Subject: 100 W AC servo motor, 38 mm flange

Hello,

We sell servo drives and small axes for labelling, dosing and pick-and-place machines. We want a 100 W AC servo motor under our own name, made under contract, about 100,000 a year.

It runs from our 200 V class drive, which gives 1.1 A rms continuously and 4.7 A at the crest. We need 0.32 N m at 3000 rpm without a break, 0.95 N m for short peaks, and up to 5000 rpm either way. Rate it on an aluminium plate of 200 x 200 x 6 mm, in air of 0 to 40 °C. Our axes start and stop all day, so keep the rotor's inertia below 6 x 10⁻⁶ kg m². The drive supplies 5 V and reads the angle over one serial pair, with 1,048,576 counts a turn.

It must fit existing machines: flange 38 mm square, pilot 30 h7 and 3 mm high, four M3 screws on a 45 mm circle, driven from behind the flange. The shaft is 8 h6, reaches 25 mm from the mounting face, and has a 3 mm key and an M3 thread in its end. Two short leads end in our four-way and six-way plugs. Motors stand side by side at 45 mm pitch. Leads aside, stay within 105 mm behind the mounting face and 36 mm above the axis. Total mass is 0.55 kg at most.

In service the shaft bears 68 N radially, halfway along its end, and 58 N axially either way. While a pulley is fitted it sees 147 N radially or a 117 N push. Some motors drive oily gearboxes. We need IP65 except at the shaft and the plugs, and a 1500 V insulation test on every motor.

The maker should be an ordinary small-motor firm: winding, machining, presses, moulding and clean assembly in house, with suppliers for castings, forgings, extrusions, sintered parts, magnets, electronics, rubber and sheet metal.

Regards

# The design

**What the flange has to hold**

0.32 N m at 3000 rpm (314 rad/s) is 100 W. The worst shaft load is 147 N, 12.5 mm ahead of the mounting face. At 45 mm pitch nothing can leave sideways, so both leads leave on top. At 100,000 a year, dies and moulds are justified for most of the pieces made.

**Design decisions**

1. **Rotor of 20 mm diameter, 36.5 mm active length.** Rated torque puts 0.32 / (2π x 0.010² x 0.0365) = 14 kPa of shear on its surface.
   - At the same shear, a 24 mm rotor would be 25 mm long. Its magnets and core alone would reach 6.0 x 10⁻⁶ kg m², with the shaft still to add.
   - A 16 mm rotor would be 57 mm long and make the motor about 112 mm long, against the 105 allowed.
   - At 20 mm the magnets give 2.5, the core 1.5, and the shaft and the rest 1.1: 5.1 x 10⁻⁶ in all.

2. **Two ring magnets, not separate arcs.** Arcs want a sleeve round them, and 0.2 mm of sleeve would leave 0.1 of the 0.3 mm air gap. Radially oriented N42SH rings (20 x 16 x 18.15) need none. Eight poles against twelve slots give 24 cogging steps a turn, so the poles are magnetised with one step of skew, 15 degrees.
   - The steel core is pressed on the shaft bare, because the shaft's short knurl swells it and would crack a bonded ring.
   - The rings then go on with 0.05 mm of elastic adhesive, cured at 130 °C, hotter than the rotor runs.

3. **Twelve stator teeth, wound in the open.** In a one-piece stamping a needle would have to work through slot mouths 1.4 mm wide. Separate teeth take 55 turns of 0.315 mm wire each and then close to a ring.
   - I estimate 0.3 N m an ampere when hot: 0.33 N m at 1.1 A, and about 1.0 N m at 4.7 A crest (3.3 A rms).
   - At 5000 rpm a phase generates 0.3 x 524 / 3 = 52 V, or 91 V between lines, well below the supply.
   - A hot phase has about 6 ohms, so the copper loses 3 x 1.1² x 6 = 22 W. At 14 A/mm² this heat must reach the flange.

4. **Flange and frame in one A380 die casting.** An extruded tube with a separate flange puts a joint in the heat path. The casting has none there, and the scooped corners through which a key reaches the M3 screws come from the die.
   - The 35 mm stator bore leaves 1.5 mm of wall at the flats. The stator is shrunk in by 0.04 mm at most: 0.04 / 35 x 71 GPa = 81 MPa on average, and an estimated 100 MPa locally.
   - From 20 to 100 °C the aluminium outgrows the iron by about 0.027 mm. The fit can then vanish, so retaining adhesive holds the stator as well.

5. **Thrust taken beside the encoder.** The rear bearing (626) is pressed on a lip by a spring-steel retainer, so only 9.4 mm of shaft and hub lies between that lip and the code disc. The retainer gives an estimated 150 N at least, against a pull of 58 N. The front bearing slides against a wave washer of 12 to 38 N. Were the rear bearing held only by that washer, 58 N would shift the disc.

6. **Front bearing 6800, bore 10.** An oil seal needs its own track, 9 mm in diameter, so that its lip isn't dragged on the 8 mm end. An 8 mm bearing couldn't pass that track. With 60.3 mm between the bearings and 18 mm of overhang, 147 N becomes 147 x 78.3 / 60.3 = 191 N on the front bearing, about a third of its static rating. The C45 shaft is thinned to 9.6 mm by a grinding relief under that bearing, and sees about 147 x 18 / 87 = 30 MPa there. Three times that, for the relief's notch, is still far below its yield of about 340 MPa.

7. **Optical encoder.** A magnet and Hall chip would be shorter, but common ones resolve about 14 bits. A glass disc with 256 lines, each interpolated 4096 times, gives 1,048,576 counts. The detector stands 0.6 mm from the disc. A moulded PPS base centres on the rear bracket's boss by crush ribs and keeps dust out. The detector alone speaks SPI at 3.3 V, which fits neither the drive's 5 V nor its one serial pair, so the board's rear face carries a regulator, a controller and an RS-485 line driver.

8. **Leads that can be plugged in before closing.** The phase plug goes through a window in the frame onto a ring-shaped connection board, which links the coils. The earth core is longer than the phases, so it is the last to go taut. The encoder's cores have 75 mm of slack, so their plug is mated in the open. A hexagon ferrule on each jacket sits in rigid plastic and takes pull and twist.

9. **Rubber in the joints, thread lock in the holes.** Both brackets have O-rings, squeezed by 22%. Nitrile gaskets under both covers are squeezed by 20%, set by hard stops. A cross wall in the power cover ends its sealed line ahead of the joint between frame and rear bracket. The tapped holes for the front bracket and the power cover run into the frame's bore, so thread lock seals their screws.

10. **Insulation for 1500 V.** Film lines the slots, PBT saddles keep the wire 2.4 mm above the steel, and a 0.19 mm film band parts the terminal pins from the frame.

**Making**

- Frame and two brackets: die-cast A380. Bores, spigots and bearing seats are turned.
- Shaft: C45, turned, milled and ground. Rotor core: free-cutting steel, turned. Disc hub: aluminium, turned.
- Stator sheets, balance rings and retainer: stamped.
- Insulators, both covers and outlet cap: moulded PBT-GF30. Encoder base: moulded PPS-GF40.
- Connection board and encoder board: FR4.
- Gaskets and labels: die-cut. Outlet seal and cable bush: moulded nitrile.
- Bought: magnets, bearings, wave washer, oil seal, O-rings, key, code disc, emitter, detector, regulator, controller, line driver, connectors, terminal pins, ferrules, earth lug, screws, wire and film.

**Assembly**

1. Stack, insulate and wind each tooth. Close the ring, solder the connection board, varnish and test.
2. Heat the frame and drop the stator in from behind, with the phase header under the window.
3. Press the core on the shaft, bond magnets and balance rings, balance, magnetise.
4. Put the rear bearing and its retainer in the rear bracket. Press both bearings on the shaft.
5. Guide the rotor in from behind and screw the rear bracket on. Add wave washer, front bracket, oil seal and key.
6. In a clean room fit encoder gasket, base, hub and disc; the gasket can't pass the base later. Lock the rotor with direct current, set the disc's angle and centre it to 0.003 mm. Fit the board and store the remaining offset.
7. Plug in the encoder lead and close its cover. Fit power gasket, earth screw, phase plug and power cover.
8. Test, then label.

In service the power lead can be unplugged once its cover and earth screw are off. A new disc needs phasing again, which is work for the factory.

**Check against the brief**

- Torque, 0.32 and 0.95 N m: to be tested; estimates 0.33 and about 1.0. That leaves 0.01 N m for the drag of seal, bearings and iron at rated load. If either torque falls short, the stack must grow.
- 5000 rpm: voltage suffices; to be tested.
- Rating on the plate at 40 °C: to be tested. I estimate 100 °C in the winding and 87 °C at the encoder. On a small bracket the rating won't hold.
- Inertia: met, 5.1 x 10⁻⁶ kg m² against 6.
- Counts: met. 5 V and one serial pair: not met yet. The encoder board's regulator, controller and line driver have their room, but the model doesn't have the circuit round them. Before the motor can be released, that circuit must be worked out, with its heat of up to 0.5 W (5 V x 0.1 A) beside the 105 °C connector, and the link must be tested on the drive. Disc run-out of 0.003 mm at 8.3 mm radius costs 1.2 minutes of arc.
- Flange and pilot: met, 38 mm square, 30 h7 x 3 mm, four 3.4 mm holes on 45 mm. Shaft: met, 8 h6, 25 mm out, 3 mm key, M3. Plugs: four and six ways, drawn as mini universal MATE-N-LOK; the buyer must confirm the make.
- Length: met, 92 mm of 105. Height: met, 32 mm above the axis, of 36. Width: met, 38.2 mm at 45 mm pitch.
- Mass: met, about 0.47 kg with leads, of 0.55.
- Radial loads: 147 N met by the workings above; bearing life under 68 N to be tested. Axial loads: push met, since it lands on the solid lip, and with the washer's force is 117 + 38 = 155 N, where a 626 bears about 240 N (a quarter of its static rating, the usual limit for so small a bearing); pull to be tested, since the retainer's 150 N is an estimate.
- IP65 and 1500 V: to be tested.
- Oil at the shaft: not met as drawn, since the seal's main lip faces the bearing. The seal must be turned round to face the gearbox, then tested.
- Maker: castings, magnets, boards and rubber suit the suppliers named. Whether the firm can magnetise, balance and centre discs to 0.003 mm must be asked.
- Cost: not costed.

Trade-offs I accept: the bonded stator can't be replaced, and the class B films set the winding's limit although the wire is class F.

Still open: the encoder's connector (105 °C) has only 18 K in hand, on an estimate. If the board's own heat uses that up, a connector for higher temperature is needed.

design.py (build123d, millimetres) builds the pieces and their assembly, and ends with product, the parts list, where each made piece names the folder of its shop programs. Part 1 of 2:

FILE: design.py
"""AC servo motor, 100 W, 38 mm flange: 8 poles, 12 slots, optical encoder, lead wires."""

import math

from build123d import *


# Pieces on the motor's axis are built along their z, which counts from the mounting face to the rear; their y is up.
# Angles about the axis count from the far side (0) over the top (90) to the label side (180).

# Mounting face: 38 mm servo flange, pilot 30 h7, four M3 on a circle of 45
SIDE = 38
HALF = SIDE / 2
CORNER_R = 2.5
FLANGE_T = 6
MOUNT_PCD = 45
MOUNT_HOLE = 3.4
PILOT_D = 30
PILOT_H = 3
PILOT_CHAMFER = 0.5
PILOT_RELIEF_W = 0.5

# Frame
FRAME_L = 62.5
LUG_Z = 52.5
LUG_PCD = 44
LUG_R = 3
LUG_SINK_D, LUG_SINK_LEAN = 3.3, 7  # countersunk from the front, leaning past the flange's corner
FLUTE_WALL = 12.8
FLUTE_FLOOR = 12.3
FLUTE_R = 4
FLUTE_CURL = 30  # the frame's scoops curl over the mounting screws
EDGE_R = 0.5
GROOVE_Y = 9.8
GROOVE_W = 2.4
GROOVE_DEPTH = 1.4
GROOVE_END = 59.5
DRAFT = 2
SEAT_DRAFT = 0.5  # on the flange's back, which is polished in the die: a mounting screw's head lies flat within 0.05
CAST_R = 0.6
RECESS_D = 36.2
RECESS_Z = 4.5
WEB_BORE = 23  # centres the front bracket
WEB_END = 7
WEB_BOSS_D = 5.4
WEB_BOSS_END = 8  # 1.7 of air to the coils
CORED_D = 34.6  # the bore's mouth as cast
FRONT_ROOM_D = 34.4  # round the winding's front end
STATOR_BORE = 35
REGISTER_D = 35.2  # centres the rear bracket
WINDOW_FRONT, WINDOW_REAR, WINDOW_W = 56.2, 60.5, 12.8  # for the phase plug
EARTH_Z = 53.6
EARTH_BOSS_D = 5
EARTH_BOSS_H = 2.6
LEAD_IN = 0.3

# Screws
M2, M2_CLEAR = 2, 2.4
M25, M25_CLEAR = 2.5, 2.9
TAPPING_PILOT = 1.75

# O-rings on both brackets' spigots, squeezed by 22%
CORD = 1
GLAND_H, GLAND_W = 0.78, 1.3

# Front bracket
FRONT_D = 36
FRONT_SUNK = 0.1
FRONT_PCD = 29
FRONT_ANGLES = (90, 210, 330)
NOTCH_D = 5.2
NOTCH_FLOOR = 2.8
FRONT_POCKET_W = 3.6
FRONT_POCKET_DEPTH = 2.5
FRONT_POCKET_ARC = 76
FRONT_HUB_END = 8.3
REGISTER_PLAY = 0.02
SEAL_D = 18
SEAL_W = 4
LAND_D = 15
LAND_END = 2.1

# Bearings: 6800 slides against the wave washer, 626 locates the shaft beside the encoder and bears the thrust
FRONT_BEARING = dict(bore=10, split=12.9, outer=19, width=5, ball=2.4)
REAR_BEARING = dict(bore=6, split=10.2, outer=19, width=6, ball=3.5)
WAVE_OD, WAVE_ID, WAVE_T, WAVE_H = 18.6, 15.3, 0.25, 0.9  # its room is 0.7 to 1.3 at the limits of all lengths: 38 to 12 N
FRONT_BEARING_Z = LAND_END + WAVE_H
REAR_BEARING_Z = 62.8
LIP_Z = REAR_BEARING_Z + REAR_BEARING["width"]

# Rear bracket
REAR_END = 67
SPIGOT_L, SPIGOT_ID = 3.5, 31.2
SPIGOT_NOTCH_W, SPIGOT_NOTCH_Z = 12.6, 60.3  # clears the phase plug, whichever way up the bracket goes in
BOSS_D, ENCODER_SEAT = 29, 70  # centres the encoder
LIP_D = 16.4
REAR_POCKET_R, REAR_POCKET_W, REAR_POCKET_FLOOR = 12.9, 3, 65.3
REAR_POCKET_ARCS = ((49, 82), (199, 52), (289, 52))  # start and sweep, between the tapped holes
BRACKET_ANGLES = (45, 225)
BRACKET_SINK_D = 4.8
BRACKET_SINK_Z = REAR_END - 2.5

# Bearing retainer: a spring ring whose three tongues press the outer ring on the lip, with 150 N at the least
RETAINER_T, RETAINER_OD, RETAINER_ID = 0.7, 30, 20
RETAINER_NIP = 0.25  # 0.09 to 0.29 with the bearing's width and the seat's depth at their limits
RETAINER_SEAT = REAR_BEARING_Z + RETAINER_NIP
RETAINER_PCD = 25
RETAINER_ANGLES = (30, 150, 270)
TONGUE_W, TONGUE_R, TONGUE_ROOT_R = 2.5, 6.5, 2

# Shaft: end 8 h6 with a DIN 6885 keyway 3 P9 and an M3 hole
SHAFT_D = 8
SHAFT_OUT = 25
TIP_CHAMFER, SHAFT_CHAMFER = 0.7, 0.5
KEY_W = 3
KEY_L = 12.5
KEYWAY_W = KEY_W - 0.02
KEYWAY_L = 14
KEYWAY_DEPTH = 1.8
KEY_ANGLE = 330
TIP_THREAD, TIP_DEPTH, TIP_CORE, TIP_DRILLED = 3, 6, 2.5, 8
TRACK_D = 9  # the oil seal runs here
TRACK_END = 2.5
COLLAR_D = 12
CORE_BORE = 10
CORE_PLAY = 0.02  # the core slides on over adhesive
CORE_PRESS, KNURL_L = 0.02, 6  # and is tight only on a short straight knurl: 3 kN to press
NECK_D = 8.8
TAIL_END = 74
TAIL_PLAY = 0.02
TAIL_DEPTH, TAIL_CORE, TAIL_DRILLED = 6, 2.05, 8
RELIEF_W, RELIEF_DEPTH = 1.1, 0.2

# Stator: twelve teeth, each stacked, insulated and wound by itself, then closed to a ring
SLOTS = 12
SHEET_T = 0.5
SHEETS = 73
END_SHEETS = 3  # only these have the holes for the insulators' pegs, which would choke the flux
STACK_Z = 14.2
STACK_L = SHEETS * SHEET_T
STACK_END = STACK_Z + STACK_L
SHRINK_FIT = 0.04  # 100 MPa in the frame's wall at the most
STATOR_ID = 20.6
TOOTH_W = 2.8
SHOE_BACK = 11.1
SLOT_MOUTH = 1.4
SLOT_BACK = 15.6
SLOT_R = 0.25
JOINT_V = 1.1  # degrees: the V by which each tooth's yoke nests in the next
PEG_RADII = (12, 15)
PEG_HOLE, PEG_D, PEG_L = 1.2, 1.1, 1.3
INSULATOR_D = 34.2
SADDLE_H, SADDLE_R = 2.4, 0.5  # the wire bends over the saddle: 2.5 of creepage to the steel
INNER_CHEEK_W, INNER_CHEEK_H = 4.4, 3.9
OUTER_CHEEK_W, OUTER_CHEEK_H = 7.6, 4.9
PIN_D, PIN_FOOT, PIN_L = 0.5, 1.5, 5  # the coil's ends are wrapped and soldered on two pins, moulded into the rear insulator
PIN_X, PIN_Y = 16.1, 2
PIN_NOTCH_W, PIN_NOTCH_Z = 1.6, 3.7
LINER_T, LINER_OVER = 0.125, 4.5
BAND_T, BAND_L = 0.19, 8  # film between the pins and the frame

# Connection board, with the header for the three phases
RING_BOARD_D = 34.4
BOARD_T = 1
RING_BOARD_Z = STACK_END + OUTER_CHEEK_H
PIN_DRILL, HEADER_DRILL = 0.8, 1.1
HEADER_Y, HEADER_PITCH = 11.5, 4
HEADER_W, HEADER_L = 11, 2.2
CONTACT_D, CONTACT_L, CONTACT_Z = 0.8, 3.4, 2
PHASE_PLUG_T, PHASE_PLUG_L = 2.4, 10

# Rotor: two ring magnets on a steel core, between two brass rings
AIR_GAP = 0.3
ROTOR_D = STATOR_ID - 2 * AIR_GAP
MAGNETS = 2
MAGNET_L = STACK_L / MAGNETS
MAGNET_H = 2
MAGNET_PLAY = 0.1  # for an elastic bond: the core grows with heat, and the brittle rings don't
CORE_D = ROTOR_D - 2 * MAGNET_H - MAGNET_PLAY
CORE_SPIGOT_D = 12.6
GLUE_GAP = 0.05
BALANCE_D, BALANCE_T, BALANCE_PLAY = 19, 2, 0.04
CORE_Z = STACK_Z - BALANCE_T
CORE_L = STACK_L + 2 * BALANCE_T

# Encoder, built with its socket up and fitted with it down
ENCODER_TURN = 180
BASE_D, BASE_Z, BASE_PLAY = 32, 68.3, 0.3
BASE_RIBS, BASE_RIB_R, BASE_CRUSH = 6, 0.5, 0.04  # crush ribs centre the skirt on the boss
BASE_WALL = 1.5
BASE_LEDGE_D = 27.4
DECK_Z = 76.5
DECK_HOLE = 10
ENCODER_PCD = 25
ENCODER_ANGLES = (0, 180)
COLUMN_D = 4.4
DOWEL_PCD, DOWEL_ANGLES = 26.4, (35, 145)  # two moulded pins set the board, one in a hole and one in a slot
DOWEL_D, DOWEL_H, DOWEL_PLAY, DOWEL_BOSS_D = 1.5, 1.4, 0.05, 3.2
TRACK_R = 8.3  # 256 lines, which the detector interpolates to 12 bits each: 1,048,576 counts a turn
READ_ANGLE = 270
LED_D, LED_Z, LED_RIM = 3, 72.5, 1
LED_LEAD, LED_LEAD_DROP, LED_LEAD_R, LED_LEAD_X, LED_DRILL = 0.5, 1.2, 12.2, 1.27, 1
DISC_D, DISC_BORE, DISC_T, DISC_Z = 20, 8, 1, 78.2
DISC_PLAY = 0.3  # room to shift the disc until its track runs true
HUB_D = 8.4
HUB_FLANGE_D, HUB_FLANGE_T = 12, 1.2
HUB_END = 79.5
HUB_SEAT_Z = 77
HUB_SINK_D = 5
DETECTOR_W, DETECTOR_H = 4, 0.9
CONTROLLER_W, LINE_DRIVER_W, REGULATOR_W, CHIP_H = 5, 3, 3, 0.9
CONTROLLER_AT, LINE_DRIVER_AT, REGULATOR_AT = (0, 0), (6, 3), (-6, -6)  # on the board's rear face, between screws, socket and the emitter's leads
ENCODER_BOARD_D, BOARD_SCREW_HOLE = 31, 2.5
ENCODER_BOARD_Z = 80.7  # 0.6 between disc and detector
SOCKET_W, SOCKET_L, SOCKET_H, SOCKET_MOUTH = 7, 5.35, 3.2, 12.4
SOCKET_PLUG_OUT = 1.8

# Encoder cover and outlet
GASKET_T = 1
GASKET_GAP = 0.8
COVER_Z = REAR_END + GASKET_GAP
COVER_END = 91
COVER_INSET = 0.4
COVER_TAPER = 0.3
COVER_FLOOR = 12.9  # of its scoops, before the inset
COVER_EDGE_R, COVER_RIM_R = 0.9, 0.8
WALL = 1.6
EAR_ANGLES = (135, 315)
EAR_END = 70
STOP_D = 4.2  # collars that limit the squeeze of the gaskets
NUB_D, NUB_Y, NUB_Z, NUB_OUT = 4.6, 10.2, 89.7, 19.2
TOWER_HALF = 11.8
TOWER_REAR_Y = 24.7
SLOPE = 25
BACK_SLOPE = 32
OUTLET_Y, OUTLET_Z = 25.7, 77.2
CAP_FRONT, CAP_REAR = -9.6, 7.6
CAP_T = 2.65
CAP_SCREW_X, CAP_SCREW_Y = 9.2, -0.7
CAP_COLLAR_D, CAP_COLLAR_H = 9.6, 0.6
CAP_PEG, CAP_PEG_D, CAP_PEG_L, CAP_PEG_HOLE = (9.8, 2.6), 1.3, 1.5, 1.6  # the cap goes on one way only
CAP_BOSS_R = 2.8
CAP_STOP_D = 3.6
CAP_PILOT_DEPTH = 6.8
OUTLET_SEAL_T, OUTLET_GAP = 1.2, 0.9
SLEEVE_D, SLEEVE_L = 9.2, 2.2
CABLE_D = 6.8
CABLE_GRIP = 0.6  # sleeve and bush are so much narrower than the cable
FERRULE_AF, FERRULE_L, FERRULE_PLAY = 8.2, 2, 0.1  # a hexagon crimped on each jacket, seated in rigid plastic against pull and twist
FERRULE_Z = 0.75  # in the outlet cap, with the seal under it
CABLE_HOLE = 7.4

# Power cable cover, built upright with its base on z = 0
BOX_FRONT, BOX_REAR = 42, 66.6
BOX_HALF, BOX_TOP_HALF = 13, 10.3
BOX_H = 11.8
BOX_LEAN = 3.2  # of the front, where the mould's halves shut on each other in the arch
BOX_BEVEL_X, BOX_BEVEL_Z = 58.6, 4.4
BOX_SCREW_X, BOX_SCREW_Y = 53.3, 9
POCKET_R, POCKET_FLOOR = 3.3, 3.8
CABLE_Z = 5.3
RIB_X, RIB_T = 46.5, 1.5  # behind the bush; the ferrule pulls on it
FERRULE_X = RIB_X + RIB_T + FERRULE_PLAY
CROSS_WALL_X = WINDOW_REAR + 0.2  # shuts the sealed line on the frame, ahead of its joint with the rear bracket
BUSH_R, BUSH_SQUEEZE = 5.1, 0.25
BUSH_FRONT, BUSH_REAR = BOX_FRONT + WALL - BUSH_SQUEEZE, RIB_X + BUSH_SQUEEZE
BOX_GASKET_T, BOX_GAP = 1.5, 1.2
BOX_Z = SIDE + BOX_GAP

# Labels: length, height, middle behind the mounting face
LABEL_T = 0.15
CAUTION_LABEL = (33, 13, 32)
RATING_LABEL = (17.5, 22.6, 78)

# Plugs: mini universal MATE-N-LOK, 4.14 pitch
PLUG_PITCH = 4.14
PLUG_H = 9.8
PLUG_BODY_L = 12
PLUG_L = 23.7

FROM_BASE = (Align.CENTER, Align.CENTER, Align.MIN)


def tan(degrees):
    return math.tan(math.radians(degrees))


def polar(r, degrees):
    return r * math.cos(math.radians(degrees)), r * math.sin(math.radians(degrees))


def circle_of(pcd, angles):
    return [polar(pcd / 2, a) for a in angles]


def half_section(*points):
    """A face through (radius, z) points, to revolve about z."""
    with BuildSketch(Plane.XZ) as section:
        with BuildLine():
            Polyline(*points, close=True)
        make_face()
    return section.sketch


def fluted(z, inset=0.0, edge=COVER_EDGE_R, curl=0, floor=COVER_FLOOR):
    """The square with scooped corners that frame, gasket and encoder cover share."""
    half, wall, floor = HALF - inset, FLUTE_WALL - inset, floor - inset
    root = wall - FLUTE_R * (tan(45 + curl / 2) - 1)
    quarter = [(half, floor - (half - root) * tan(DRAFT)), (root, floor), (root + (half - floor) * tan(curl), half)]
    upper = quarter + [(-x, y) for x, y in reversed(quarter)]
    with BuildSketch() as outline:
        Polygon(*upper, *[(-x, -y) for x, y in upper], align=None)
        fillet([v for v in outline.vertices() if max(abs(v.X), abs(v.Y)) < half - 1], FLUTE_R + inset / 2)
        fillet([v for v in outline.vertices() if abs(max(abs(v.X), abs(v.Y)) - half) < 0.001], edge)
    return Plane.XY.offset(z) * outline.sketch


CORNERS = (45, 135, 225, 315)
TOP = Plane((0, HALF, 0), x_dir=(0, 0, 1), z_dir=(0, 1, 0))  # the frame's top: x along the motor, y to the far side
OUTLET = Plane((0, OUTLET_Y, OUTLET_Z), x_dir=(-1, 0, 0), z_dir=(0, polar(1, SLOPE)[0], -polar(1, SLOPE)[1]))  # the tower's front slope: y runs up it
FRAME_TOP_HOLES = [(BOX_SCREW_X, BOX_SCREW_Y), (BOX_SCREW_X, -BOX_SCREW_Y), (EARTH_Z, 0)]


def lug_front(x):
    """The lugs' drafted front face, x from the middle."""
    return LUG_Z + (x - HALF) * tan(DRAFT)


LUG_SINKS = [Pos(x, y, lug_front(abs(x))) * Rot(0, 0, a) * Rot(0, -LUG_SINK_LEAN, 0) for a, (x, y) in zip(CORNERS, circle_of(LUG_PCD, CORNERS))]


def frame_outside(stock=0.0):
    """The frame's cast skin, with stock on both ends."""
    with BuildPart() as scoops:
        with BuildSketch():
            Rectangle(SIDE + 2, SIDE + 2)
            add(fluted(0, edge=0.4, curl=FLUTE_CURL, floor=FLUTE_FLOOR), mode=Mode.SUBTRACT)
        extrude(amount=FRAME_L)
        with BuildSketch(Plane.XZ):
            Polygon(*[(x, FLANGE_T + (HALF - x) * tan(SEAT_DRAFT)) for x in (0, SIDE)], *[(x, lug_front(x)) for x in (SIDE, 0)], align=None)
            mirror(about=Plane.YZ)
        extrude(amount=SIDE, both=True, mode=Mode.INTERSECT)
    with BuildPart() as skin:
        with BuildSketch(Plane.XY.offset(-stock)):
            RectangleRounded(SIDE, SIDE, CORNER_R)
        extrude(amount=FRAME_L / 2 + stock)
        with BuildSketch(Plane.XY.offset(FRAME_L / 2)):
            RectangleRounded(SIDE, SIDE, LUG_R)
        extrude(amount=FRAME_L / 2 + stock)
        add(scoops.part, mode=Mode.SUBTRACT)
        with BuildSketch(*[Plane((way * HALF, 0, 0), x_dir=(0, way, 0), z_dir=(way, 0, 0)) for way in (1, -1)]):
            with Locations(*[(y, (FLANGE_T + GROOVE_END) / 2) for y in (GROOVE_Y, -GROOVE_Y)]):
                RectangleRounded(GROOVE_W, GROOVE_END - FLANGE_T, EDGE_R)
        extrude(amount=-GROOVE_DEPTH, taper=5 * DRAFT, mode=Mode.SUBTRACT)
        with BuildSketch(TOP):
            with Locations((EARTH_Z, 0)):
                Circle(EARTH_BOSS_D / 2)
        extrude(amount=EARTH_BOSS_H, taper=2 * DRAFT)
    return skin.part


def frame_room():
    """The frame's cast room behind the web, less the three screw bosses."""
    with BuildPart() as room:
        with BuildSketch(Plane.XY.offset(FRAME_L + 1)):
            Circle(CORED_D / 2)
        extrude(amount=WEB_END - FRAME_L - 1, taper=DRAFT / 2)
        with BuildSketch(Plane.XY.offset(WEB_END)):
            for angle in FRONT_ANGLES:
                with Locations(Rot(0, 0, angle) * Pos(FRONT_PCD / 2 + WEB_BOSS_D / 2, 0)):
                    SlotCenterToCenter(WEB_BOSS_D, WEB_BOSS_D)
        extrude(amount=WEB_BOSS_END - WEB_END, taper=3 * DRAFT, mode=Mode.SUBTRACT)
        fillet(room.edges().group_by(Axis.Z)[0], CAST_R)
    return room.part


def frame_window():
    with BuildPart() as window:
        with BuildSketch(TOP):
            with Locations(((WINDOW_FRONT + WINDOW_REAR) / 2, 0)):
                RectangleRounded(WINDOW_REAR - WINDOW_FRONT, WINDOW_W, 1.2)
        extrude(amount=-4, taper=3 * DRAFT)
    return window.part


def make_frame():
    c = LEAD_IN
    outside, room, window = frame_outside(), frame_room(), frame_window()
    with BuildPart() as frame:
        add(outside)
        add([room, window], mode=Mode.SUBTRACT)
        revolve(half_section((0, 0), (RECESS_D / 2, 0), (RECESS_D / 2, RECESS_Z), (WEB_BORE / 2 + c, RECESS_Z), (WEB_BORE / 2, RECESS_Z + c),
                             (WEB_BORE / 2, WEB_BOSS_END), (FRONT_ROOM_D / 2, WEB_BOSS_END), (FRONT_ROOM_D / 2, STACK_Z),
                             (STATOR_BORE / 2, STACK_Z), (STATOR_BORE / 2, STACK_END + 1), (REGISTER_D / 2, STACK_END + 1.5),
                             (REGISTER_D / 2, FRAME_L - c), (REGISTER_D / 2 + c, FRAME_L), (0, FRAME_L)), Axis.Z, mode=Mode.SUBTRACT)
        with Locations(*circle_of(MOUNT_PCD, CORNERS)):
            Cylinder(MOUNT_HOLE / 2, FLANGE_T + 1, align=FROM_BASE, mode=Mode.SUBTRACT)
            Cone(MOUNT_HOLE / 2 + c, MOUNT_HOLE / 2, c, align=FROM_BASE, mode=Mode.SUBTRACT)
        with Locations(*circle_of(FRONT_PCD, FRONT_ANGLES)):
            Cylinder(M25 / 2, WEB_BOSS_END + 1, align=FROM_BASE, mode=Mode.SUBTRACT)
        with BuildSketch(Plane.XY.offset(FRAME_L)):
            with Locations(*circle_of(LUG_PCD, CORNERS)):
                Circle(M25 / 2)
        extrude(amount=LUG_Z - FRAME_L - 1, mode=Mode.SUBTRACT)
        with Locations(*[place * Pos(0, 0, -0.5) for place in LUG_SINKS]):
            Cone(LUG_SINK_D / 2 + 0.5, 0, LUG_SINK_D / 2 + 0.5, align=FROM_BASE, mode=Mode.SUBTRACT)
        with BuildSketch(TOP.offset(EARTH_BOSS_H)):
            with Locations(*FRAME_TOP_HOLES):
                Circle(M25 / 2)
        extrude(amount=-EARTH_BOSS_H - 6, mode=Mode.SUBTRACT)
    return frame.part


def front_bracket_cores():
    """The cast notches, screw holes and rear pockets of the front bracket."""
    with BuildPart() as cores:
        for x, y in circle_of(FRONT_PCD, FRONT_ANGLES):
            depth = NOTCH_FLOOR + PILOT_H + 1
            with Locations((x, y, NOTCH_FLOOR - depth)):
                Cone(NOTCH_D / 2 + depth * tan(DRAFT), NOTCH_D / 2, depth, align=FROM_BASE)
            with Locations((x, y, NOTCH_FLOOR)):
                Cone(M25_CLEAR / 2 + 0.15, M25_CLEAR / 2, RECESS_Z + 1 - NOTCH_FLOOR, align=FROM_BASE)
        with BuildSketch(Plane.XY.offset(RECESS_Z + 1)):
            for angle in FRONT_ANGLES:
                with BuildLine(mode=Mode.PRIVATE) as middle:
                    CenterArc((0, 0), FRONT_PCD / 2, angle + 60 - FRONT_POCKET_ARC / 2 + 7, FRONT_POCKET_ARC - 14)
                SlotArc(middle.wire(), FRONT_POCKET_W + 0.2)
        extrude(amount=-FRONT_POCKET_DEPTH - 1, taper=3 * DRAFT)
        floor = RECESS_Z - FRONT_POCKET_DEPTH
        fillet(cores.edges().filter_by_position(Axis.Z, floor - 0.01, floor + 0.01), CAST_R)
    return cores.part


def make_front_bracket():
    c, hub, seat = LEAD_IN, (WEB_BORE - REGISTER_PLAY) / 2, FRONT_BEARING["outer"] / 2
    cores, gland, relief = front_bracket_cores(), WEB_BORE / 2 - GLAND_H, PILOT_D / 2 - RELIEF_DEPTH
    with BuildPart() as bracket:
        revolve(half_section((SEAL_D / 2 + c, -PILOT_H), (PILOT_D / 2 - PILOT_CHAMFER, -PILOT_H), (PILOT_D / 2, PILOT_CHAMFER - PILOT_H),
                             (PILOT_D / 2, FRONT_SUNK - PILOT_RELIEF_W), (relief, FRONT_SUNK - PILOT_RELIEF_W), (relief, FRONT_SUNK),
                             (FRONT_D / 2 - 0.15, FRONT_SUNK), (FRONT_D / 2, FRONT_SUNK + 0.15), (FRONT_D / 2, RECESS_Z - 0.5), (FRONT_D / 2 - 0.5, RECESS_Z),
                             (gland, RECESS_Z), (gland, RECESS_Z + GLAND_W), (hub, RECESS_Z + GLAND_W),
                             (hub, FRONT_HUB_END - c), (hub - c, FRONT_HUB_END), (seat + c, FRONT_HUB_END), (seat, FRONT_HUB_END - c),
                             (seat, LAND_END), (LAND_D / 2, LAND_END), (LAND_D / 2, SEAL_W - PILOT_H), (SEAL_D / 2, SEAL_W - PILOT_H), (SEAL_D / 2, c - PILOT_H)), Axis.Z)
        add(cores, mode=Mode.SUBTRACT)
    return bracket.part


def rear_bracket_cores():
    """The three cast pockets round the bearing's seat, and the spigot's two notches."""
    with BuildPart() as cores:
        with BuildSketch(Plane.XY.offset(FRAME_L)):
            for start, sweep in REAR_POCKET_ARCS:
                with BuildLine(mode=Mode.PRIVATE) as middle:
                    CenterArc((0, 0), REAR_POCKET_R, start, sweep)
                SlotArc(middle.wire(), REAR_POCKET_W)
        extrude(amount=REAR_POCKET_FLOOR - FRAME_L, taper=3 * DRAFT)
        fillet(cores.edges().group_by(Axis.Z)[-1], CAST_R)
        with BuildSketch(Plane.XY.offset(SPIGOT_NOTCH_Z)):
            with Locations((0, HALF - 2), (0, 2 - HALF)):
                Rectangle(SPIGOT_NOTCH_W, 8)
        extrude(amount=-SPIGOT_L, taper=-3 * DRAFT)
    return cores.part


def make_rear_bracket():
    c, spigot, seat = LEAD_IN, (REGISTER_D - REGISTER_PLAY) / 2, REAR_BEARING["outer"] / 2
    front, gland, cores = FRAME_L - SPIGOT_L, REGISTER_D / 2 - GLAND_H, rear_bracket_cores()
    with BuildPart() as bracket:
        with BuildSketch(Plane.XY.offset(FRAME_L)):
            RectangleRounded(SIDE, SIDE, LUG_R)
        extrude(amount=REAR_END - FRAME_L, taper=DRAFT / 2)
        revolve(half_section((0, front), (spigot - c, front), (spigot, front + c), (spigot, FRAME_L - GLAND_W), (gland, FRAME_L - GLAND_W), (gland, REAR_END),
                             (BOSS_D / 2, REAR_END), (BOSS_D / 2, ENCODER_SEAT - c), (BOSS_D / 2 - c, ENCODER_SEAT), (0, ENCODER_SEAT)), Axis.Z)
        revolve(half_section((0, front), (SPIGOT_ID / 2, front), (SPIGOT_ID / 2, RETAINER_SEAT), (seat + c, RETAINER_SEAT), (seat, RETAINER_SEAT + c),
                             (seat, LIP_Z), (LIP_D / 2, LIP_Z), (LIP_D / 2, ENCODER_SEAT), (0, ENCODER_SEAT)), Axis.Z, mode=Mode.SUBTRACT)
        add(cores, mode=Mode.SUBTRACT)
        with BuildSketch(Plane.XY.offset(ENCODER_SEAT)):
            with Locations(*circle_of(LUG_PCD, CORNERS)):
                Circle(M25_CLEAR / 2)
            with Locations(*circle_of(RETAINER_PCD, RETAINER_ANGLES), *circle_of(ENCODER_PCD, ENCODER_ANGLES)):
                Circle(M2 / 2)
        extrude(amount=FRAME_L - ENCODER_SEAT, mode=Mode.SUBTRACT)
        with BuildSketch(Plane.XY.offset(BRACKET_SINK_Z)):
            with Locations(*circle_of(LUG_PCD, BRACKET_ANGLES)):
                Circle(BRACKET_SINK_D / 2)
        extrude(amount=REAR_END - BRACKET_SINK_Z, mode=Mode.SUBTRACT)
    return bracket.part


def make_o_ring(bore):
    """As it lies in its groove, sealing in `bore`."""
    with BuildPart() as ring:
        Torus((bore - GLAND_H) / 2, CORD / 2)
    return ring.part


def make_bearing_retainer():
    """Flat, as it is before the bearing bends its tongues."""
    with BuildPart() as plate:
        with BuildSketch() as outline:
            Circle(RETAINER_OD / 2)
            Circle(RETAINER_ID / 2, mode=Mode.SUBTRACT)
            with PolarLocations(TONGUE_R, len(RETAINER_ANGLES), RETAINER_ANGLES[0] + 60):
                Rectangle(RETAINER_PCD / 2 - TONGUE_R, TONGUE_W, align=(Align.MIN, Align.CENTER))
            fillet([v for v in outline.vertices() if abs(math.hypot(v.X, v.Y) - RETAINER_ID / 2) < 0.001], TONGUE_ROOT_R)
            fillet([v for v in outline.vertices() if math.hypot(v.X, v.Y) < math.hypot(TONGUE_R, TONGUE_W / 2) + 0.001], RETAINER_T)
            with Locations(*circle_of(RETAINER_PCD, RETAINER_ANGLES)):
                Circle(M2_CLEAR / 2, mode=Mode.SUBTRACT)
        extrude(amount=RETAINER_T)
    return plate.part


# The shaft's steps from the tip: diameter, and where each ends
COLLAR_Z = FRONT_BEARING_Z + FRONT_BEARING["width"]
KNURL_END = CORE_Z + RELIEF_W + KNURL_L
SHAFT_STEPS = [(SHAFT_D, -PILOT_H), (TRACK_D, TRACK_END), (FRONT_BEARING["bore"], COLLAR_Z), (COLLAR_D, CORE_Z),
               (CORE_BORE + CORE_PRESS, KNURL_END), (CORE_BORE - CORE_PLAY, CORE_Z + CORE_L + 0.5), (NECK_D, REAR_BEARING_Z),
               (REAR_BEARING["bore"], LIP_Z), (REAR_BEARING["bore"] - TAIL_PLAY, TAIL_END)]
SHAFT_CHAMFERS = [TIP_CHAMFER, SHAFT_CHAMFER, SHAFT_CHAMFER] + [LEAD_IN] * 6
RELIEFS = [(FRONT_BEARING["bore"], COLLAR_Z - RELIEF_W), (CORE_BORE + CORE_PRESS, CORE_Z), (REAR_BEARING["bore"], REAR_BEARING_Z)]


def make_shaft():
    points, start = [(0, -SHAFT_OUT)], -SHAFT_OUT
    for k, (d, end) in enumerate(SHAFT_STEPS):
        before = SHAFT_STEPS[k - 1][0] if k else 0
        after = SHAFT_STEPS[k + 1][0] if k + 1 < len(SHAFT_STEPS) else 0
        c = SHAFT_CHAMFERS[k]
        points += [(d / 2 - c, start), (d / 2, start + c)][d - before <= 2 * c:] if d - before > 0.5 else [(d / 2, start)]
        points += [(d / 2, end - c), (d / 2 - c, end)] if d - after > 0.5 else [(d / 2, end)]
        start = end
    with BuildPart() as shaft:
        revolve(half_section(*points, (0, TAIL_END)), Axis.Z)
        for d, z in RELIEFS:
            revolve(half_section((d / 2 - RELIEF_DEPTH, z), (d / 2 + 0.1, z), (d / 2 + 0.1, z + RELIEF_W), (d / 2 - RELIEF_DEPTH, z + RELIEF_W)), Axis.Z, mode=Mode.SUBTRACT)
        for end, way, thread, depth, core, drilled in ((-SHAFT_OUT, 1, TIP_THREAD, TIP_DEPTH, TIP_CORE, TIP_DRILLED), (TAIL_END, -1, M25, TAIL_DEPTH, TAIL_CORE, TAIL_DRILLED)):
            hole = [(0, 0), (thread / 2 + LEAD_IN, 0), (thread / 2, LEAD_IN), (thread / 2, depth), (core / 2, depth), (core / 2, drilled), (0, drilled + 0.3 * core)]
            revolve(half_section(*[(r, end + way * z) for r, z in hole]), Axis.Z, mode=Mode.SUBTRACT)
        with BuildSketch(Plane.YZ.offset(SHAFT_D / 2 - KEYWAY_DEPTH)):
            with Locations((0, -SHAFT_OUT)):
                SlotOverall(2 * KEYWAY_L, KEYWAY_W, rotation=90)
        extrude(amount=KEY_W, mode=Mode.SUBTRACT)
    return shaft.part


def make_key():
    with BuildPart() as key:
        with BuildSketch():
            SlotOverall(KEY_L, KEY_W)
        extrude(amount=KEY_W)
        chamfer(key.faces().sort_by(Axis.Z)[-1].edges(), 0.2)
    return key.part


def make_rotor_core():
    """A sleeve for the magnets, with a spigot at each end that centres a balance ring."""
    r, spigot, bore, c = CORE_D / 2, CORE_SPIGOT_D / 2, CORE_BORE / 2, LEAD_IN
    end = [(bore, c), (bore + c, 0), (spigot - c, 0), (spigot, c), (spigot, BALANCE_T), (r - c, BALANCE_T), (r, BALANCE_T + c)]
    with BuildPart() as core:
        revolve(half_section(*end, *[(x, CORE_L - z) for x, z in reversed(end)]), Axis.Z)
    return core.part


def make_magnet():
    with BuildPart() as magnet:
        with BuildSketch(Plane.XY.offset(GLUE_GAP)):
            Circle(ROTOR_D / 2)
            Circle((CORE_D + MAGNET_PLAY) / 2, mode=Mode.SUBTRACT)
        extrude(amount=MAGNET_L - 2 * GLUE_GAP)
        chamfer(magnet.edges().filter_by(GeomType.CIRCLE), 0.2)
    return magnet.part


def make_balance_ring():
    """The balancing machine drills its rim, 1.5 by 2.5 deep: 0.3 g mm a hole, up to 1.5 g mm. The holes differ in each rotor and are left out"""
    with BuildPart() as ring:
        with BuildSketch():
            Circle(BALANCE_D / 2)
            Circle((CORE_SPIGOT_D + BALANCE_PLAY) / 2, mode=Mode.SUBTRACT)
        extrude(amount=BALANCE_T)
    return ring.part


PITCH = 360 / SLOTS
TEETH = [k * PITCH for k in range(SLOTS)]
PEGS = [(r, 0) for r in PEG_RADII]
PINS = [(PIN_X, -PIN_Y), (PIN_X, PIN_Y)]  # a coil's start and end


def slot_side(x, off=0.0):
    """Beside the tooth that lies on +x: the point at x that stands `off` the slot's middle."""
    return x, x * tan(PITCH / 2) - off / polar(1, PITCH / 2)[0]


def make_lamination():
    """One tooth on +x with its shoe and its share of the yoke."""
    rim, back, half = (STATOR_BORE + SHRINK_FIT) / 2, math.hypot(*slot_side(SLOT_BACK)), PITCH / 2
    tip = polar(STATOR_ID / 2, half - math.degrees(math.asin(SLOT_MOUTH / STATOR_ID)))
    flank = [tip, slot_side(SHOE_BACK, SLOT_MOUTH / 2), (SHOE_BACK, TOOTH_W / 2), (SLOT_BACK, TOOTH_W / 2)]
    with BuildPart() as lamination:
        with BuildSketch() as outline:
            with BuildLine():
                for side in (1, -1):
                    Polyline(*[(x, side * y) for x, y in flank], polar(back, side * half), polar((back + rim) / 2, side * half + JOINT_V), polar(rim, side * half))
                ThreePointArc(polar(rim, half), (rim, 0), polar(rim, -half))
                ThreePointArc(tip, (STATOR_ID / 2, 0), (tip[0], -tip[1]))
            make_face()
            fillet([v for v in outline.vertices() if abs(v.Y) < TOOTH_W], SLOT_R)
        extrude(amount=SHEET_T)
    return lamination.part


def make_end_lamination():
    plain = make_lamination()
    with BuildPart() as lamination:
        add(plain)
        with Locations(*PEGS):
            Hole(PEG_HOLE / 2)
    return lamination.part


def make_front_insulator():
    """Half a bobbin, standing on a tooth's end at z = 0: a saddle between two cheeks, and two pegs below."""
    with BuildPart() as cap:
        with BuildSketch(Plane.YZ.offset(SHOE_BACK - 0.2)) as saddle:
            Rectangle(TOOTH_W, SADDLE_H, align=(Align.CENTER, Align.MIN))
            fillet(saddle.vertices().group_by(Axis.Y)[-1], SADDLE_R)
        extrude(amount=SLOT_BACK - SHOE_BACK + 0.4)
        with BuildSketch():
            with Locations((SHOE_BACK, 0)):
                Rectangle(SHOE_BACK - STATOR_ID / 2, INNER_CHEEK_W, align=(Align.MAX, Align.CENTER))
        extrude(amount=INNER_CHEEK_H, taper=DRAFT / 4)
        with BuildSketch():
            with Locations((SLOT_BACK, 0)):
                Rectangle(HALF, OUTER_CHEEK_W, align=(Align.MIN, Align.CENTER))
            Circle(INSULATOR_D / 2, mode=Mode.INTERSECT)
        extrude(amount=OUTER_CHEEK_H, taper=DRAFT / 4)
        with BuildSketch():
            with Locations(*PEGS):
                Circle(PEG_D / 2)
        extrude(amount=-PEG_L, taper=DRAFT)
    return cap.part


def make_rear_insulator():
    """The same, with a notch round each pin for the wire's wraps."""
    plain = make_front_insulator()
    with BuildPart() as cap:
        add(plain)
        with Locations(*[(x, y, PIN_NOTCH_Z) for x, y in PINS]):
            Box(4, PIN_NOTCH_W, OUTER_CHEEK_H, align=FROM_BASE, mode=Mode.SUBTRACT)
            Hole(PIN_D / 2, PIN_NOTCH_Z - PIN_FOOT)
    return cap.part


def make_terminal_pin():
    with BuildPart() as pin:
        Cylinder(PIN_D / 2, PIN_L, align=FROM_BASE)
    return pin.part


# One side of a coil lies between the liner's legs, and under its two flaps
COIL_IN, COIL_OUT, COIL_FLANK, COIL_GAP = SHOE_BACK + LINER_T, SLOT_BACK - LINER_T, TOOTH_W / 2 + LINER_T, 2 * LINER_T + 0.03


def make_slot_liner():
    """Film round one side of a coil, its middle at z = 0. Its two flaps are folded over each other after winding, and part the phases."""
    gap = COIL_GAP - 2 * LINER_T
    with BuildPart() as liner:
        with BuildSketch() as film:
            Polygon((SHOE_BACK, TOOTH_W / 2), (SLOT_BACK, TOOTH_W / 2), slot_side(SLOT_BACK, gap), slot_side(SHOE_BACK, gap), align=None)
            fillet(film.vertices().group_by(Axis.Y)[0], SLOT_R)
            Polygon((COIL_IN, COIL_FLANK), (COIL_OUT, COIL_FLANK), slot_side(COIL_OUT, COIL_GAP), slot_side(COIL_IN, COIL_GAP), align=None, mode=Mode.SUBTRACT)
        extrude(amount=STACK_L / 2 + LINER_OVER)
        with Locations((0, 0, STACK_L / 2 + SADDLE_H)):
            Box(SIDE, 2 * (COIL_FLANK + SLOT_R), LINER_OVER, align=FROM_BASE, mode=Mode.SUBTRACT)  # the leg on the flank ends with the saddle
        mirror(about=Plane.XY)
    return liner.part


def make_coil():
    """55 turns of 0.315 mm wire, laid in layers round the open tooth on +x; 60 would fit. Its middle is at z = 0."""
    core_l = STACK_L + 2 * SADDLE_H
    with BuildPart() as coil:
        for x in (COIL_IN, COIL_OUT):
            half = slot_side(x, COIL_GAP)[1]
            build = 0.9 * (half - COIL_FLANK)
            with BuildSketch(Plane.YZ.offset(x)):
                RectangleRounded(2 * half, core_l + 2 * build, build + 0.3)
        loft()
        Box(2 * SIDE, 2 * COIL_FLANK, core_l, mode=Mode.SUBTRACT)
    return coil.part


PIN_R, PIN_TURN = math.hypot(PIN_X, PIN_Y), math.degrees(math.atan2(PIN_Y, PIN_X))
COIL_PADS = [[polar(PIN_R, tooth + way * PIN_TURN) for way in (-1, 1)] for tooth in TEETH]
CONTACTS = (HEADER_PITCH, 0, -HEADER_PITCH)  # U, V, W


def make_connection_board():
    with BuildPart() as board:
        with BuildSketch():
            Circle(RING_BOARD_D / 2)
            Circle(STATOR_ID / 2, mode=Mode.SUBTRACT)
            with Locations(*[pad for pads in COIL_PADS for pad in pads]):
                Circle(PIN_DRILL / 2, mode=Mode.SUBTRACT)
            with Locations(*[(x, HEADER_Y) for x in CONTACTS]):
                Circle(HEADER_DRILL / 2, mode=Mode.SUBTRACT)
        extrude(amount=BOARD_T)
    return board.part


def make_insulating_band():
    """Adhesive film round the pins and the board, standing on the stack at z = 0; it is notched under the phase plug."""
    r = RING_BOARD_D / 2 + 0.02
    with BuildPart() as band:
        Cylinder(r + BAND_T, BAND_L, align=FROM_BASE)
        Hole(r)
        with Locations((0, r, PIN_FOOT + PIN_L)):
            Box(HEADER_W + 0.8, r, BAND_L, align=FROM_BASE, mode=Mode.SUBTRACT)
    return band.part


def phase_contacts(grow=0.0):
    """The header's three pins and its key, on its face at y = 0."""
    with BuildSketch(Plane.XZ) as pins:
        with Locations(*[(x, CONTACT_Z) for x in CONTACTS]):
            Circle(CONTACT_D / 2)
        with Locations((HEADER_PITCH / 2, CONTACT_Z)):
            Rectangle(1 + grow, 1 + grow)
    return pins.sketch


def make_phase_header():
    """Right-angle header on z = 0; its face is at y = 0, and its pins point to +y."""
    with BuildPart() as header:
        Box(HEADER_W, HEADER_L, CONTACT_Z + PHASE_PLUG_T / 2, align=(Align.CENTER, Align.MAX, Align.MIN))
        extrude(phase_contacts(), amount=CONTACT_L, dir=(0, 1, 0))
        with BuildSketch():
            with Locations(*[(x, -HEADER_L / 2) for x in CONTACTS]):
                Circle(CONTACT_D / 2)
        extrude(amount=-BOARD_T - 0.5)
    return header.part


def make_phase_plug():
    with BuildPart() as plug:
        with Locations((0, 0, CONTACT_Z)):
            Box(HEADER_W, PHASE_PLUG_L, PHASE_PLUG_T, align=(Align.CENTER, Align.MIN, Align.CENTER))
        extrude(phase_contacts(0.2), amount=CONTACT_L + 0.5, dir=(0, 1, 0), mode=Mode.SUBTRACT)
    return plug.part


def make_bearing_inner(bore, split, outer, width, ball):
    c = 0.2
    with BuildPart() as ring:
        revolve(half_section((bore / 2 + c, 0), (split / 2, 0), (split / 2, width), (bore / 2 + c, width), (bore / 2, width - c), (bore / 2, c)), Axis.Z)
        with Locations((0, 0, width / 2)):
            Torus((bore + outer) / 4, ball / 2 + 0.02, mode=Mode.SUBTRACT)
    return ring.part


def make_bearing_outer(bore, split, outer, width, ball):
    c, gap, rim = 0.3, split / 2 + 0.25, outer / 2 - 1.2
    with BuildPart() as ring:
        revolve(half_section((gap, c), (rim, c), (rim, 0), (outer / 2 - c, 0), (outer / 2, c), (outer / 2, width - c), (outer / 2 - c, width),
                             (rim, width), (rim, width - c), (gap, width - c)), Axis.Z)
        with Locations((0, 0, width / 2)):
            Torus((bore + outer) / 4, ball / 2)
    return ring.part


def make_wave_washer():
    wave = (WAVE_H - WAVE_T) / 2
    rims = [Edge.make_spline([(*polar(d / 2, a), wave + polar(wave, 3 * a)[0]) for a in range(0, 360, 10)], periodic=True) for d in (WAVE_ID, WAVE_OD)]
    with BuildPart() as washer:
        extrude(Face.make_surface_from_curves(*rims), amount=WAVE_T, dir=(0, 0, 1))
    return washer.part


def make_oil_seal():
    r, o, w = TRACK_D / 2, SEAL_D / 2, SEAL_W
    with BuildPart() as seal:
        revolve(half_section((r + 0.1, 0.5), (r + 0.6, 0.3), (r + 0.8, 0.9), (r + 1.2, 0.9), (r + 1.4, 0.1), (r + 1.9, 0.1), (r + 2.1, 0.9), (r + 2.8, 0.9), (r + 3, 0),
                             (o - 0.3, 0), (o, 0.3), (o, w - 0.4), (o - 0.3, w), (o - 1.2, w), (o - 1.3, 1.8), (r + 1.3, 1.8), (r + 1.5, 3.6), (r + 0.7, 3.7),
                             (r - 0.1, 3), (r + 0.5, 1.6)), Axis.Z)
    return seal.part


def make_disc_hub():
    c, bore, flange_z = LEAD_IN, REAR_BEARING["bore"] / 2, DISC_Z - HUB_FLANGE_T
    spigot = (DISC_BORE - DISC_PLAY) / 2
    with BuildPart() as hub:
        revolve(half_section((bore + c, LIP_Z), (HUB_D / 2, LIP_Z), (HUB_D / 2, flange_z), (HUB_FLANGE_D / 2, flange_z), (HUB_FLANGE_D / 2, DISC_Z),
                             (spigot, DISC_Z), (spigot, HUB_END - c), (spigot - c, HUB_END), (HUB_SINK_D / 2, HUB_END), (HUB_SINK_D / 2, HUB_SEAT_Z),
                             (M25_CLEAR / 2, HUB_SEAT_Z), (M25_CLEAR / 2, TAIL_END + 0.5), (bore, TAIL_END + 0.5), (bore, LIP_Z + c)), Axis.Z)
    return hub.part


def make_code_disc():
    with BuildPart() as disc:
        revolve(half_section((DISC_BORE / 2 + 0.2, 0), (DISC_D / 2, 0), (DISC_D / 2, DISC_T), (DISC_BORE / 2, DISC_T), (DISC_BORE / 2, 0.2)), Axis.Z)
    return disc.part


LED_AT = polar(TRACK_R, READ_ANGLE)
LED_LEADS = [(-LED_LEAD_X, -LED_LEAD_R), (LED_LEAD_X, -LED_LEAD_R)]
DOWELS = circle_of(DOWEL_PCD, DOWEL_ANGLES)


def make_encoder_base():
    """A cup on the rear bracket's boss. Its deck carries the emitter; the board lies on its rim, and shuts the dust out."""
    c, r, pilot, ledge, under = LEAD_IN, BASE_D / 2, (BOSS_D + BASE_PLAY) / 2, BASE_LEDGE_D / 2, DECK_Z - BASE_WALL
    rim, lean = r - (ENCODER_BOARD_Z - BASE_Z) * tan(DRAFT / 2), (under - ENCODER_SEAT) * tan(DRAFT / 2)
    columns = circle_of(ENCODER_PCD, ENCODER_ANGLES)
    with BuildPart() as base:
        revolve(half_section((pilot + c, BASE_Z), (r, BASE_Z), (rim, ENCODER_BOARD_Z), (rim - BASE_WALL + lean, ENCODER_BOARD_Z), (rim - BASE_WALL, DECK_Z), (DECK_HOLE / 2, DECK_Z),
                             (DECK_HOLE / 2, under), (ledge - lean, under), (ledge, ENCODER_SEAT), (pilot, ENCODER_SEAT), (pilot, BASE_Z + c)), Axis.Z)
        with Locations((0, 0, BASE_Z + c)), PolarLocations(BOSS_D / 2 + BASE_RIB_R - BASE_CRUSH, BASE_RIBS):
            Cylinder(BASE_RIB_R, ENCODER_SEAT - BASE_Z - c, align=FROM_BASE)
        with BuildSketch(Plane.XY.offset(under)):
            with Locations(*columns):
                Circle(COLUMN_D / 2)
        extrude(amount=ENCODER_SEAT - under, taper=DRAFT / 2)
        with BuildSketch(Plane.XY.offset(DECK_Z)):
            with Locations(*columns):
                Circle(COLUMN_D / 2)
            with Locations(*DOWELS):
                Circle(DOWEL_BOSS_D / 2)
        extrude(amount=ENCODER_BOARD_Z - DECK_Z, taper=DRAFT / 2)
        with Locations(*[(x, y, ENCODER_BOARD_Z) for x, y in DOWELS]):
            Cylinder(DOWEL_D / 2, DOWEL_H, align=FROM_BASE)
        chamfer(base.edges().group_by(Axis.Z)[-1], c)
        with BuildSketch(Plane.XY.offset(under)):
            with Locations(LED_AT):
                Circle(LED_D / 2 + 1.2)
        extrude(amount=LED_Z + LED_RIM - under, taper=DRAFT)
        with Locations(*[(x, y, ENCODER_SEAT) for x, y in columns]):
            Cone(M2_CLEAR / 2 - 0.1, M2_CLEAR / 2 + 0.05, ENCODER_BOARD_Z - ENCODER_SEAT, align=FROM_BASE, mode=Mode.SUBTRACT)
        with BuildSketch(Plane.XY.offset(DECK_Z)):
            with Locations(LED_AT):
                Circle(LED_D / 2 + GLUE_GAP)
            with Locations(*LED_LEADS):
                Circle(LED_DRILL / 2 - 0.1)  # these aim the emitter's leads at the board's holes
        extrude(amount=LED_Z - DECK_Z, mode=Mode.SUBTRACT)
    return base.part


def make_encoder_board():
    with BuildPart() as board:
        with BuildSketch():
            Circle(ENCODER_BOARD_D / 2)
            with Locations(*circle_of(ENCODER_PCD, ENCODER_ANGLES)):
                Circle(BOARD_SCREW_HOLE / 2, mode=Mode.SUBTRACT)
            with Locations(*LED_LEADS):
                Circle(LED_DRILL / 2, mode=Mode.SUBTRACT)
            with Locations(DOWELS[0]):
                Circle((DOWEL_D + DOWEL_PLAY) / 2, mode=Mode.SUBTRACT)
            with Locations(DOWELS[1]):
                SlotCenterToCenter(0.6, DOWEL_D + DOWEL_PLAY, mode=Mode.SUBTRACT)
        extrude(amount=BOARD_T)
    return board.part


def make_emitter():
    """Its stiff leads come formed, and reach up past the disc into the board."""
    out = TRACK_R - LED_LEAD_R
    with BuildPart() as led:
        Cylinder(LED_D / 2 + 0.4, LED_RIM, align=FROM_BASE)
        Cylinder(LED_D / 2, 5.15, align=FROM_BASE)
        fillet(led.edges().sort_by(Axis.Z)[-1], LED_D / 2 - 0.1)
        with BuildSketch(*[Plane.YZ.offset(x) for x, _ in LED_LEADS]):
            with BuildLine():
                FilletPolyline((0, 0), (0, -LED_LEAD_DROP), (out, -LED_LEAD_DROP), (out, ENCODER_BOARD_Z + BOARD_T + 0.6 - LED_Z), radius=LED_LEAD)
            trace(line_width=LED_LEAD)
        extrude(amount=LED_LEAD / 2, both=True)
    return led.part


def make_detector():
    with BuildPart() as chip:
        Box(DETECTOR_W, DETECTOR_W, DETECTOR_H, align=FROM_BASE)
    return chip.part


def make_board_chip(width):
    with BuildPart() as chip:
        Box(width, width, CHIP_H, align=FROM_BASE)
    return chip.part


def make_board_socket():
    """Side-entry socket on z = 0, its mouth at y = 0."""
    with BuildPart() as socket:
        Box(SOCKET_W, SOCKET_L, SOCKET_H, align=(Align.CENTER, Align.MAX, Align.MIN))
        with Locations((0, 0, SOCKET_H / 2)):
            Box(SOCKET_W - 0.9, 6, SOCKET_H - 0.9, mode=Mode.SUBTRACT)
    return socket.part


def make_board_plug():
    with BuildPart() as plug:
        with Locations((0, 0, SOCKET_H / 2)):
            Box(SOCKET_W - 1, 3, SOCKET_H - 1, align=(Align.CENTER, Align.MAX, Align.CENTER))
            Box(SOCKET_W, SOCKET_PLUG_OUT, SOCKET_H - 0.4, align=(Align.CENTER, Align.MIN, Align.CENTER))
    return plug.part


def make_encoder_gasket():
    with BuildPart() as gasket:
        with BuildSketch():
            add(fluted(0, COVER_INSET))
            Circle(BOSS_D / 2 + LEAD_IN, mode=Mode.SUBTRACT)
        extrude(amount=GASKET_T)
    return gasket.part


def cover_room():
    with BuildPart() as room:
        loft([fluted(COVER_Z, COVER_INSET + WALL, 0.3), fluted(COVER_END - WALL, COVER_INSET + COVER_TAPER + WALL, 0.3)], ruled=True)
    return room.part


CAP_SCREWS = [(CAP_SCREW_X, CAP_SCREW_Y), (-CAP_SCREW_X, CAP_SCREW_Y)]
CAP_HALF = TOWER_HALF - COVER_TAPER / 2

TOWER_FRONT, TOWER_BACK = (OUTLET_Z + polar(s, SLOPE)[0] for s in (CAP_FRONT + 1.2, CAP_REAR - 1.2))


def tower_room():
    """The upright pocket under the outlet cap, between the screws' bosses, with the cable's way into the cover."""
    floor, height = TOP.offset(-COVER_INSET), 12
    with BuildPart() as ribs:  # the seal's sleeve stands on these
        with BuildSketch(floor.offset(-WALL - 1)):
            with Locations(*[(OUTLET_Z + polar(SLEEVE_L, SLOPE)[1], side * (CABLE_HOLE / 2 + 2)) for side in (1, -1)]):
                Rectangle(WALL + 0.3, 4)
        extrude(amount=height, taper=DRAFT / 2)
        split(bisect_by=OUTLET.offset(-SLEEVE_L), keep=Keep.BOTTOM)
    with BuildPart() as room:
        with BuildSketch(floor):
            with Locations(((TOWER_FRONT + TOWER_BACK) / 2, 0)):
                RectangleRounded(TOWER_BACK - TOWER_FRONT - 0.3, 2 * (CAP_HALF - WALL), 1.2)
        extrude(amount=height, taper=-DRAFT / 2)
        with BuildSketch(floor):
            with Locations(*[(OUTLET_Z + y + 4, x + math.copysign(3, x)) for x, y in CAP_SCREWS]):
                RectangleRounded(2 * CAP_BOSS_R + 8, 2 * CAP_BOSS_R + 6, 2)
        extrude(amount=height, taper=DRAFT / 2, mode=Mode.SUBTRACT)
        with BuildSketch(floor):
            with Locations((TOWER_BACK - 0.15, 0)):
                RectangleRounded(SLEEVE_D - 1, SLEEVE_D + 1, 2, align=(Align.MAX, Align.CENTER))
        extrude(amount=-WALL - 1, taper=DRAFT / 2)
        add(ribs.part, mode=Mode.SUBTRACT)
    return room.part


def tower_pockets():
    """Three pockets in the tower's back keep its walls even"""
    width = (2 * CAP_HALF - 4 * WALL) / 3
    with BuildPart() as pockets:
        with BuildSketch(Plane.XY.offset(COVER_END)):
            with Locations((0, HALF - COVER_INSET)), GridLocations(width + WALL, 0, 3, 1):
                RectangleRounded(width, TOWER_REAR_Y - HALF - 0.8, 1, align=(Align.CENTER, Align.MIN))
        extrude(amount=TOWER_BACK + WALL - COVER_END, taper=DRAFT / 2)
    return pockets.part


def cover_outside():
    back_slope = Plane((0, TOWER_REAR_Y, COVER_END), z_dir=(0, *polar(1, BACK_SLOPE)))
    with BuildPart() as tower:
        for z, half in ((COVER_Z, TOWER_HALF), (COVER_END, TOWER_HALF - COVER_TAPER)):
            with BuildSketch(Plane.XY.offset(z)):
                with Locations((0, HALF - 2)):
                    Rectangle(2 * half, HALF, align=(Align.CENTER, Align.MIN))
        loft()
        split(bisect_by=OUTLET, keep=Keep.BOTTOM)
        split(bisect_by=back_slope, keep=Keep.BOTTOM)
    with BuildPart() as skin:
        loft([fluted(COVER_Z, COVER_INSET), fluted(COVER_END, COVER_INSET + COVER_TAPER)], ruled=True)
        fillet(skin.edges().group_by(Axis.Z)[-1], COVER_RIM_R)
        add(tower.part)
        with BuildSketch(Plane.XY.offset(COVER_Z)):
            for x, y in circle_of(LUG_PCD, EAR_ANGLES):
                reach = HALF - COVER_INSET - 0.15 - abs(x)
                with Locations((x - math.copysign(2, x), y - math.copysign(2, y))):
                    RectangleRounded(2 * reach + 4, 2 * reach + 4, CORNER_R)
        extrude(amount=EAR_END - COVER_Z)
        with BuildSketch(Plane.XY.offset(COVER_Z)):
            with Locations(*circle_of(LUG_PCD, EAR_ANGLES)):
                Circle(STOP_D / 2 + 0.5)
        extrude(amount=-GASKET_GAP, taper=DRAFT)
        with BuildPart() as nub:
            with BuildSketch(Plane.YZ.offset(-FLUTE_WALL)):
                with Locations((NUB_Y, NUB_Z)):
                    Circle(NUB_D / 2)
            extrude(amount=FLUTE_WALL - NUB_OUT, taper=DRAFT)
            fillet(nub.edges().filter_by(GeomType.CIRCLE).sort_by(Axis.X)[0], 1.2)
    return skin.part


def encoder_cover_moulding():
    outside, rooms = cover_outside(), [cover_room(), tower_room(), tower_pockets()]
    with BuildPart() as cover:
        add(outside)
        add(rooms, mode=Mode.SUBTRACT)
        with BuildSketch(Plane.XY.offset(REAR_END)):
            with Locations(*circle_of(LUG_PCD, EAR_ANGLES)):
                Circle(M25_CLEAR / 2)
        extrude(amount=EAR_END - REAR_END, mode=Mode.SUBTRACT)
    return cover.part


def make_encoder_cover():
    moulding = encoder_cover_moulding()
    with BuildPart() as cover:
        add(moulding)
        with BuildSketch(OUTLET):
            with Locations(*CAP_SCREWS):
                Circle(TAPPING_PILOT / 2)
        extrude(amount=-CAP_PILOT_DEPTH, mode=Mode.SUBTRACT)
        with BuildSketch(OUTLET):
            with Locations(CAP_PEG):
                Circle(CAP_PEG_HOLE / 2)
        extrude(amount=-CAP_PEG_L - 0.5, mode=Mode.SUBTRACT)
    return cover.part


def make_outlet_cap():
    """Lies on the tower's slope, z = 0. Its front stands upright and its back runs on with the tower's."""
    with BuildPart() as cap:
        for z in (OUTLET_GAP, OUTLET_GAP + CAP_T):
            front, rear = CAP_FRONT + z * tan(SLOPE), CAP_REAR - z / tan(SLOPE + BACK_SLOPE)
            with BuildSketch(Plane.XY.offset(z)):
                with Locations((0, (front + rear) / 2)):
                    Rectangle(2 * (CAP_HALF - z * tan(DRAFT)), rear - front)
        loft()
        fillet(cap.edges().filter_by_position(Axis.Z, OUTLET_GAP + 0.1, SIDE), EDGE_R)
        with Locations(*CAP_SCREWS):
            Cylinder(CAP_STOP_D / 2, OUTLET_GAP, align=FROM_BASE)
            Cone(1.2, 1.3, OUTLET_GAP + CAP_T, align=FROM_BASE, mode=Mode.SUBTRACT)
        with BuildSketch(Plane.XY.offset(OUTLET_GAP)):
            with Locations(CAP_PEG):
                Circle(CAP_PEG_D / 2)
        extrude(amount=-OUTLET_GAP - CAP_PEG_L, taper=DRAFT / 2)
        with BuildSketch(Plane.XY.offset(OUTLET_GAP + CAP_T)):
            Circle(CAP_COLLAR_D / 2)
        extrude(amount=CAP_COLLAR_H, taper=5 * DRAFT)
        with BuildSketch(Plane.XY.offset(FERRULE_Z + FERRULE_L)):
            RegularPolygon((FERRULE_AF + FERRULE_PLAY) / 2, 6, major_radius=False)
        extrude(amount=-FERRULE_L, taper=-DRAFT / 2, mode=Mode.SUBTRACT)
        Cone(CABLE_HOLE / 2 - 0.3, CABLE_HOLE / 2, OUTLET_GAP + CAP_T + CAP_COLLAR_H, align=FROM_BASE, mode=Mode.SUBTRACT)
    return cap.part


def make_outlet_seal():
    with BuildPart() as seal:
        with BuildSketch(Plane.XY.offset((OUTLET_GAP - OUTLET_SEAL_T) / 2)):
            with Locations((0, (CAP_FRONT + CAP_REAR) / 2)):
                RectangleRounded(2 * CAP_HALF - 0.4, CAP_REAR - CAP_FRONT - 0.6, EDGE_R)
            with Locations(*[(x + math.copysign(3, x), y - CAP_STOP_D / 2 - 0.1) for x, y in CAP_SCREWS]):  # screws and peg stand outside the sealed line
                RectangleRounded(6 + CAP_STOP_D + 0.2, CAP_PEG[1] - CAP_SCREW_Y + (CAP_STOP_D + CAP_PEG_HOLE) / 2 + 0.2, CAP_STOP_D / 2, align=(Align.CENTER, Align.MIN), mode=Mode.SUBTRACT)
        extrude(amount=OUTLET_SEAL_T)
        with BuildSketch():
            Circle(SLEEVE_D / 2)
        extrude(amount=-SLEEVE_L, taper=DRAFT)
        Cylinder((CABLE_D - CABLE_GRIP) / 2, 3 * SLEEVE_L, mode=Mode.SUBTRACT)
    return seal.part


BOX_SCREWS = [(BOX_SCREW_X, BOX_SCREW_Y), (BOX_SCREW_X, -BOX_SCREW_Y)]


def box_shape(inset=0.0):
    """The power cable cover's block, or with an inset its room."""
    side = [(BOX_FRONT, 0), (BOX_REAR, 0), (BOX_REAR - BOX_BEVEL_Z * tan(DRAFT), BOX_BEVEL_Z), (BOX_BEVEL_X, BOX_H), (BOX_FRONT + BOX_H * tan(BOX_LEAN), BOX_H)]
    with BuildPart() as block:
        with BuildSketch(Plane.XZ):
            Polygon(*side, align=None)
        extrude(amount=BOX_HALF, both=True)
        with BuildSketch(Plane.YZ):
            Polygon((-BOX_HALF, 0), (BOX_HALF, 0), (BOX_TOP_HALF, BOX_H), (-BOX_TOP_HALF, BOX_H), align=None)
        extrude(amount=BOX_REAR, mode=Mode.INTERSECT)
        if inset:
            base = block.faces().sort_by(Axis.Z)[0]
            add(offset(block.part, -inset, openings=base, kind=Kind.INTERSECTION, mode=Mode.PRIVATE), mode=Mode.SUBTRACT)
        fillet(block.edges().filter_by_position(Axis.Z, 0.1, SIDE), EDGE_R)
    return block.part


def arch(radius, lean):
    """A round top about the power cable, with legs that spread down to z = 0."""
    foot = radius + CABLE_Z * tan(lean)
    with BuildSketch(Plane.YZ) as outline:
        with BuildLine():
            Polyline((radius, CABLE_Z), (foot, 0), (-foot, 0), (-radius, CABLE_Z))
            ThreePointArc((-radius, CABLE_Z), (0, CABLE_Z + radius), (radius, CABLE_Z))
        make_face()
    return outline.sketch
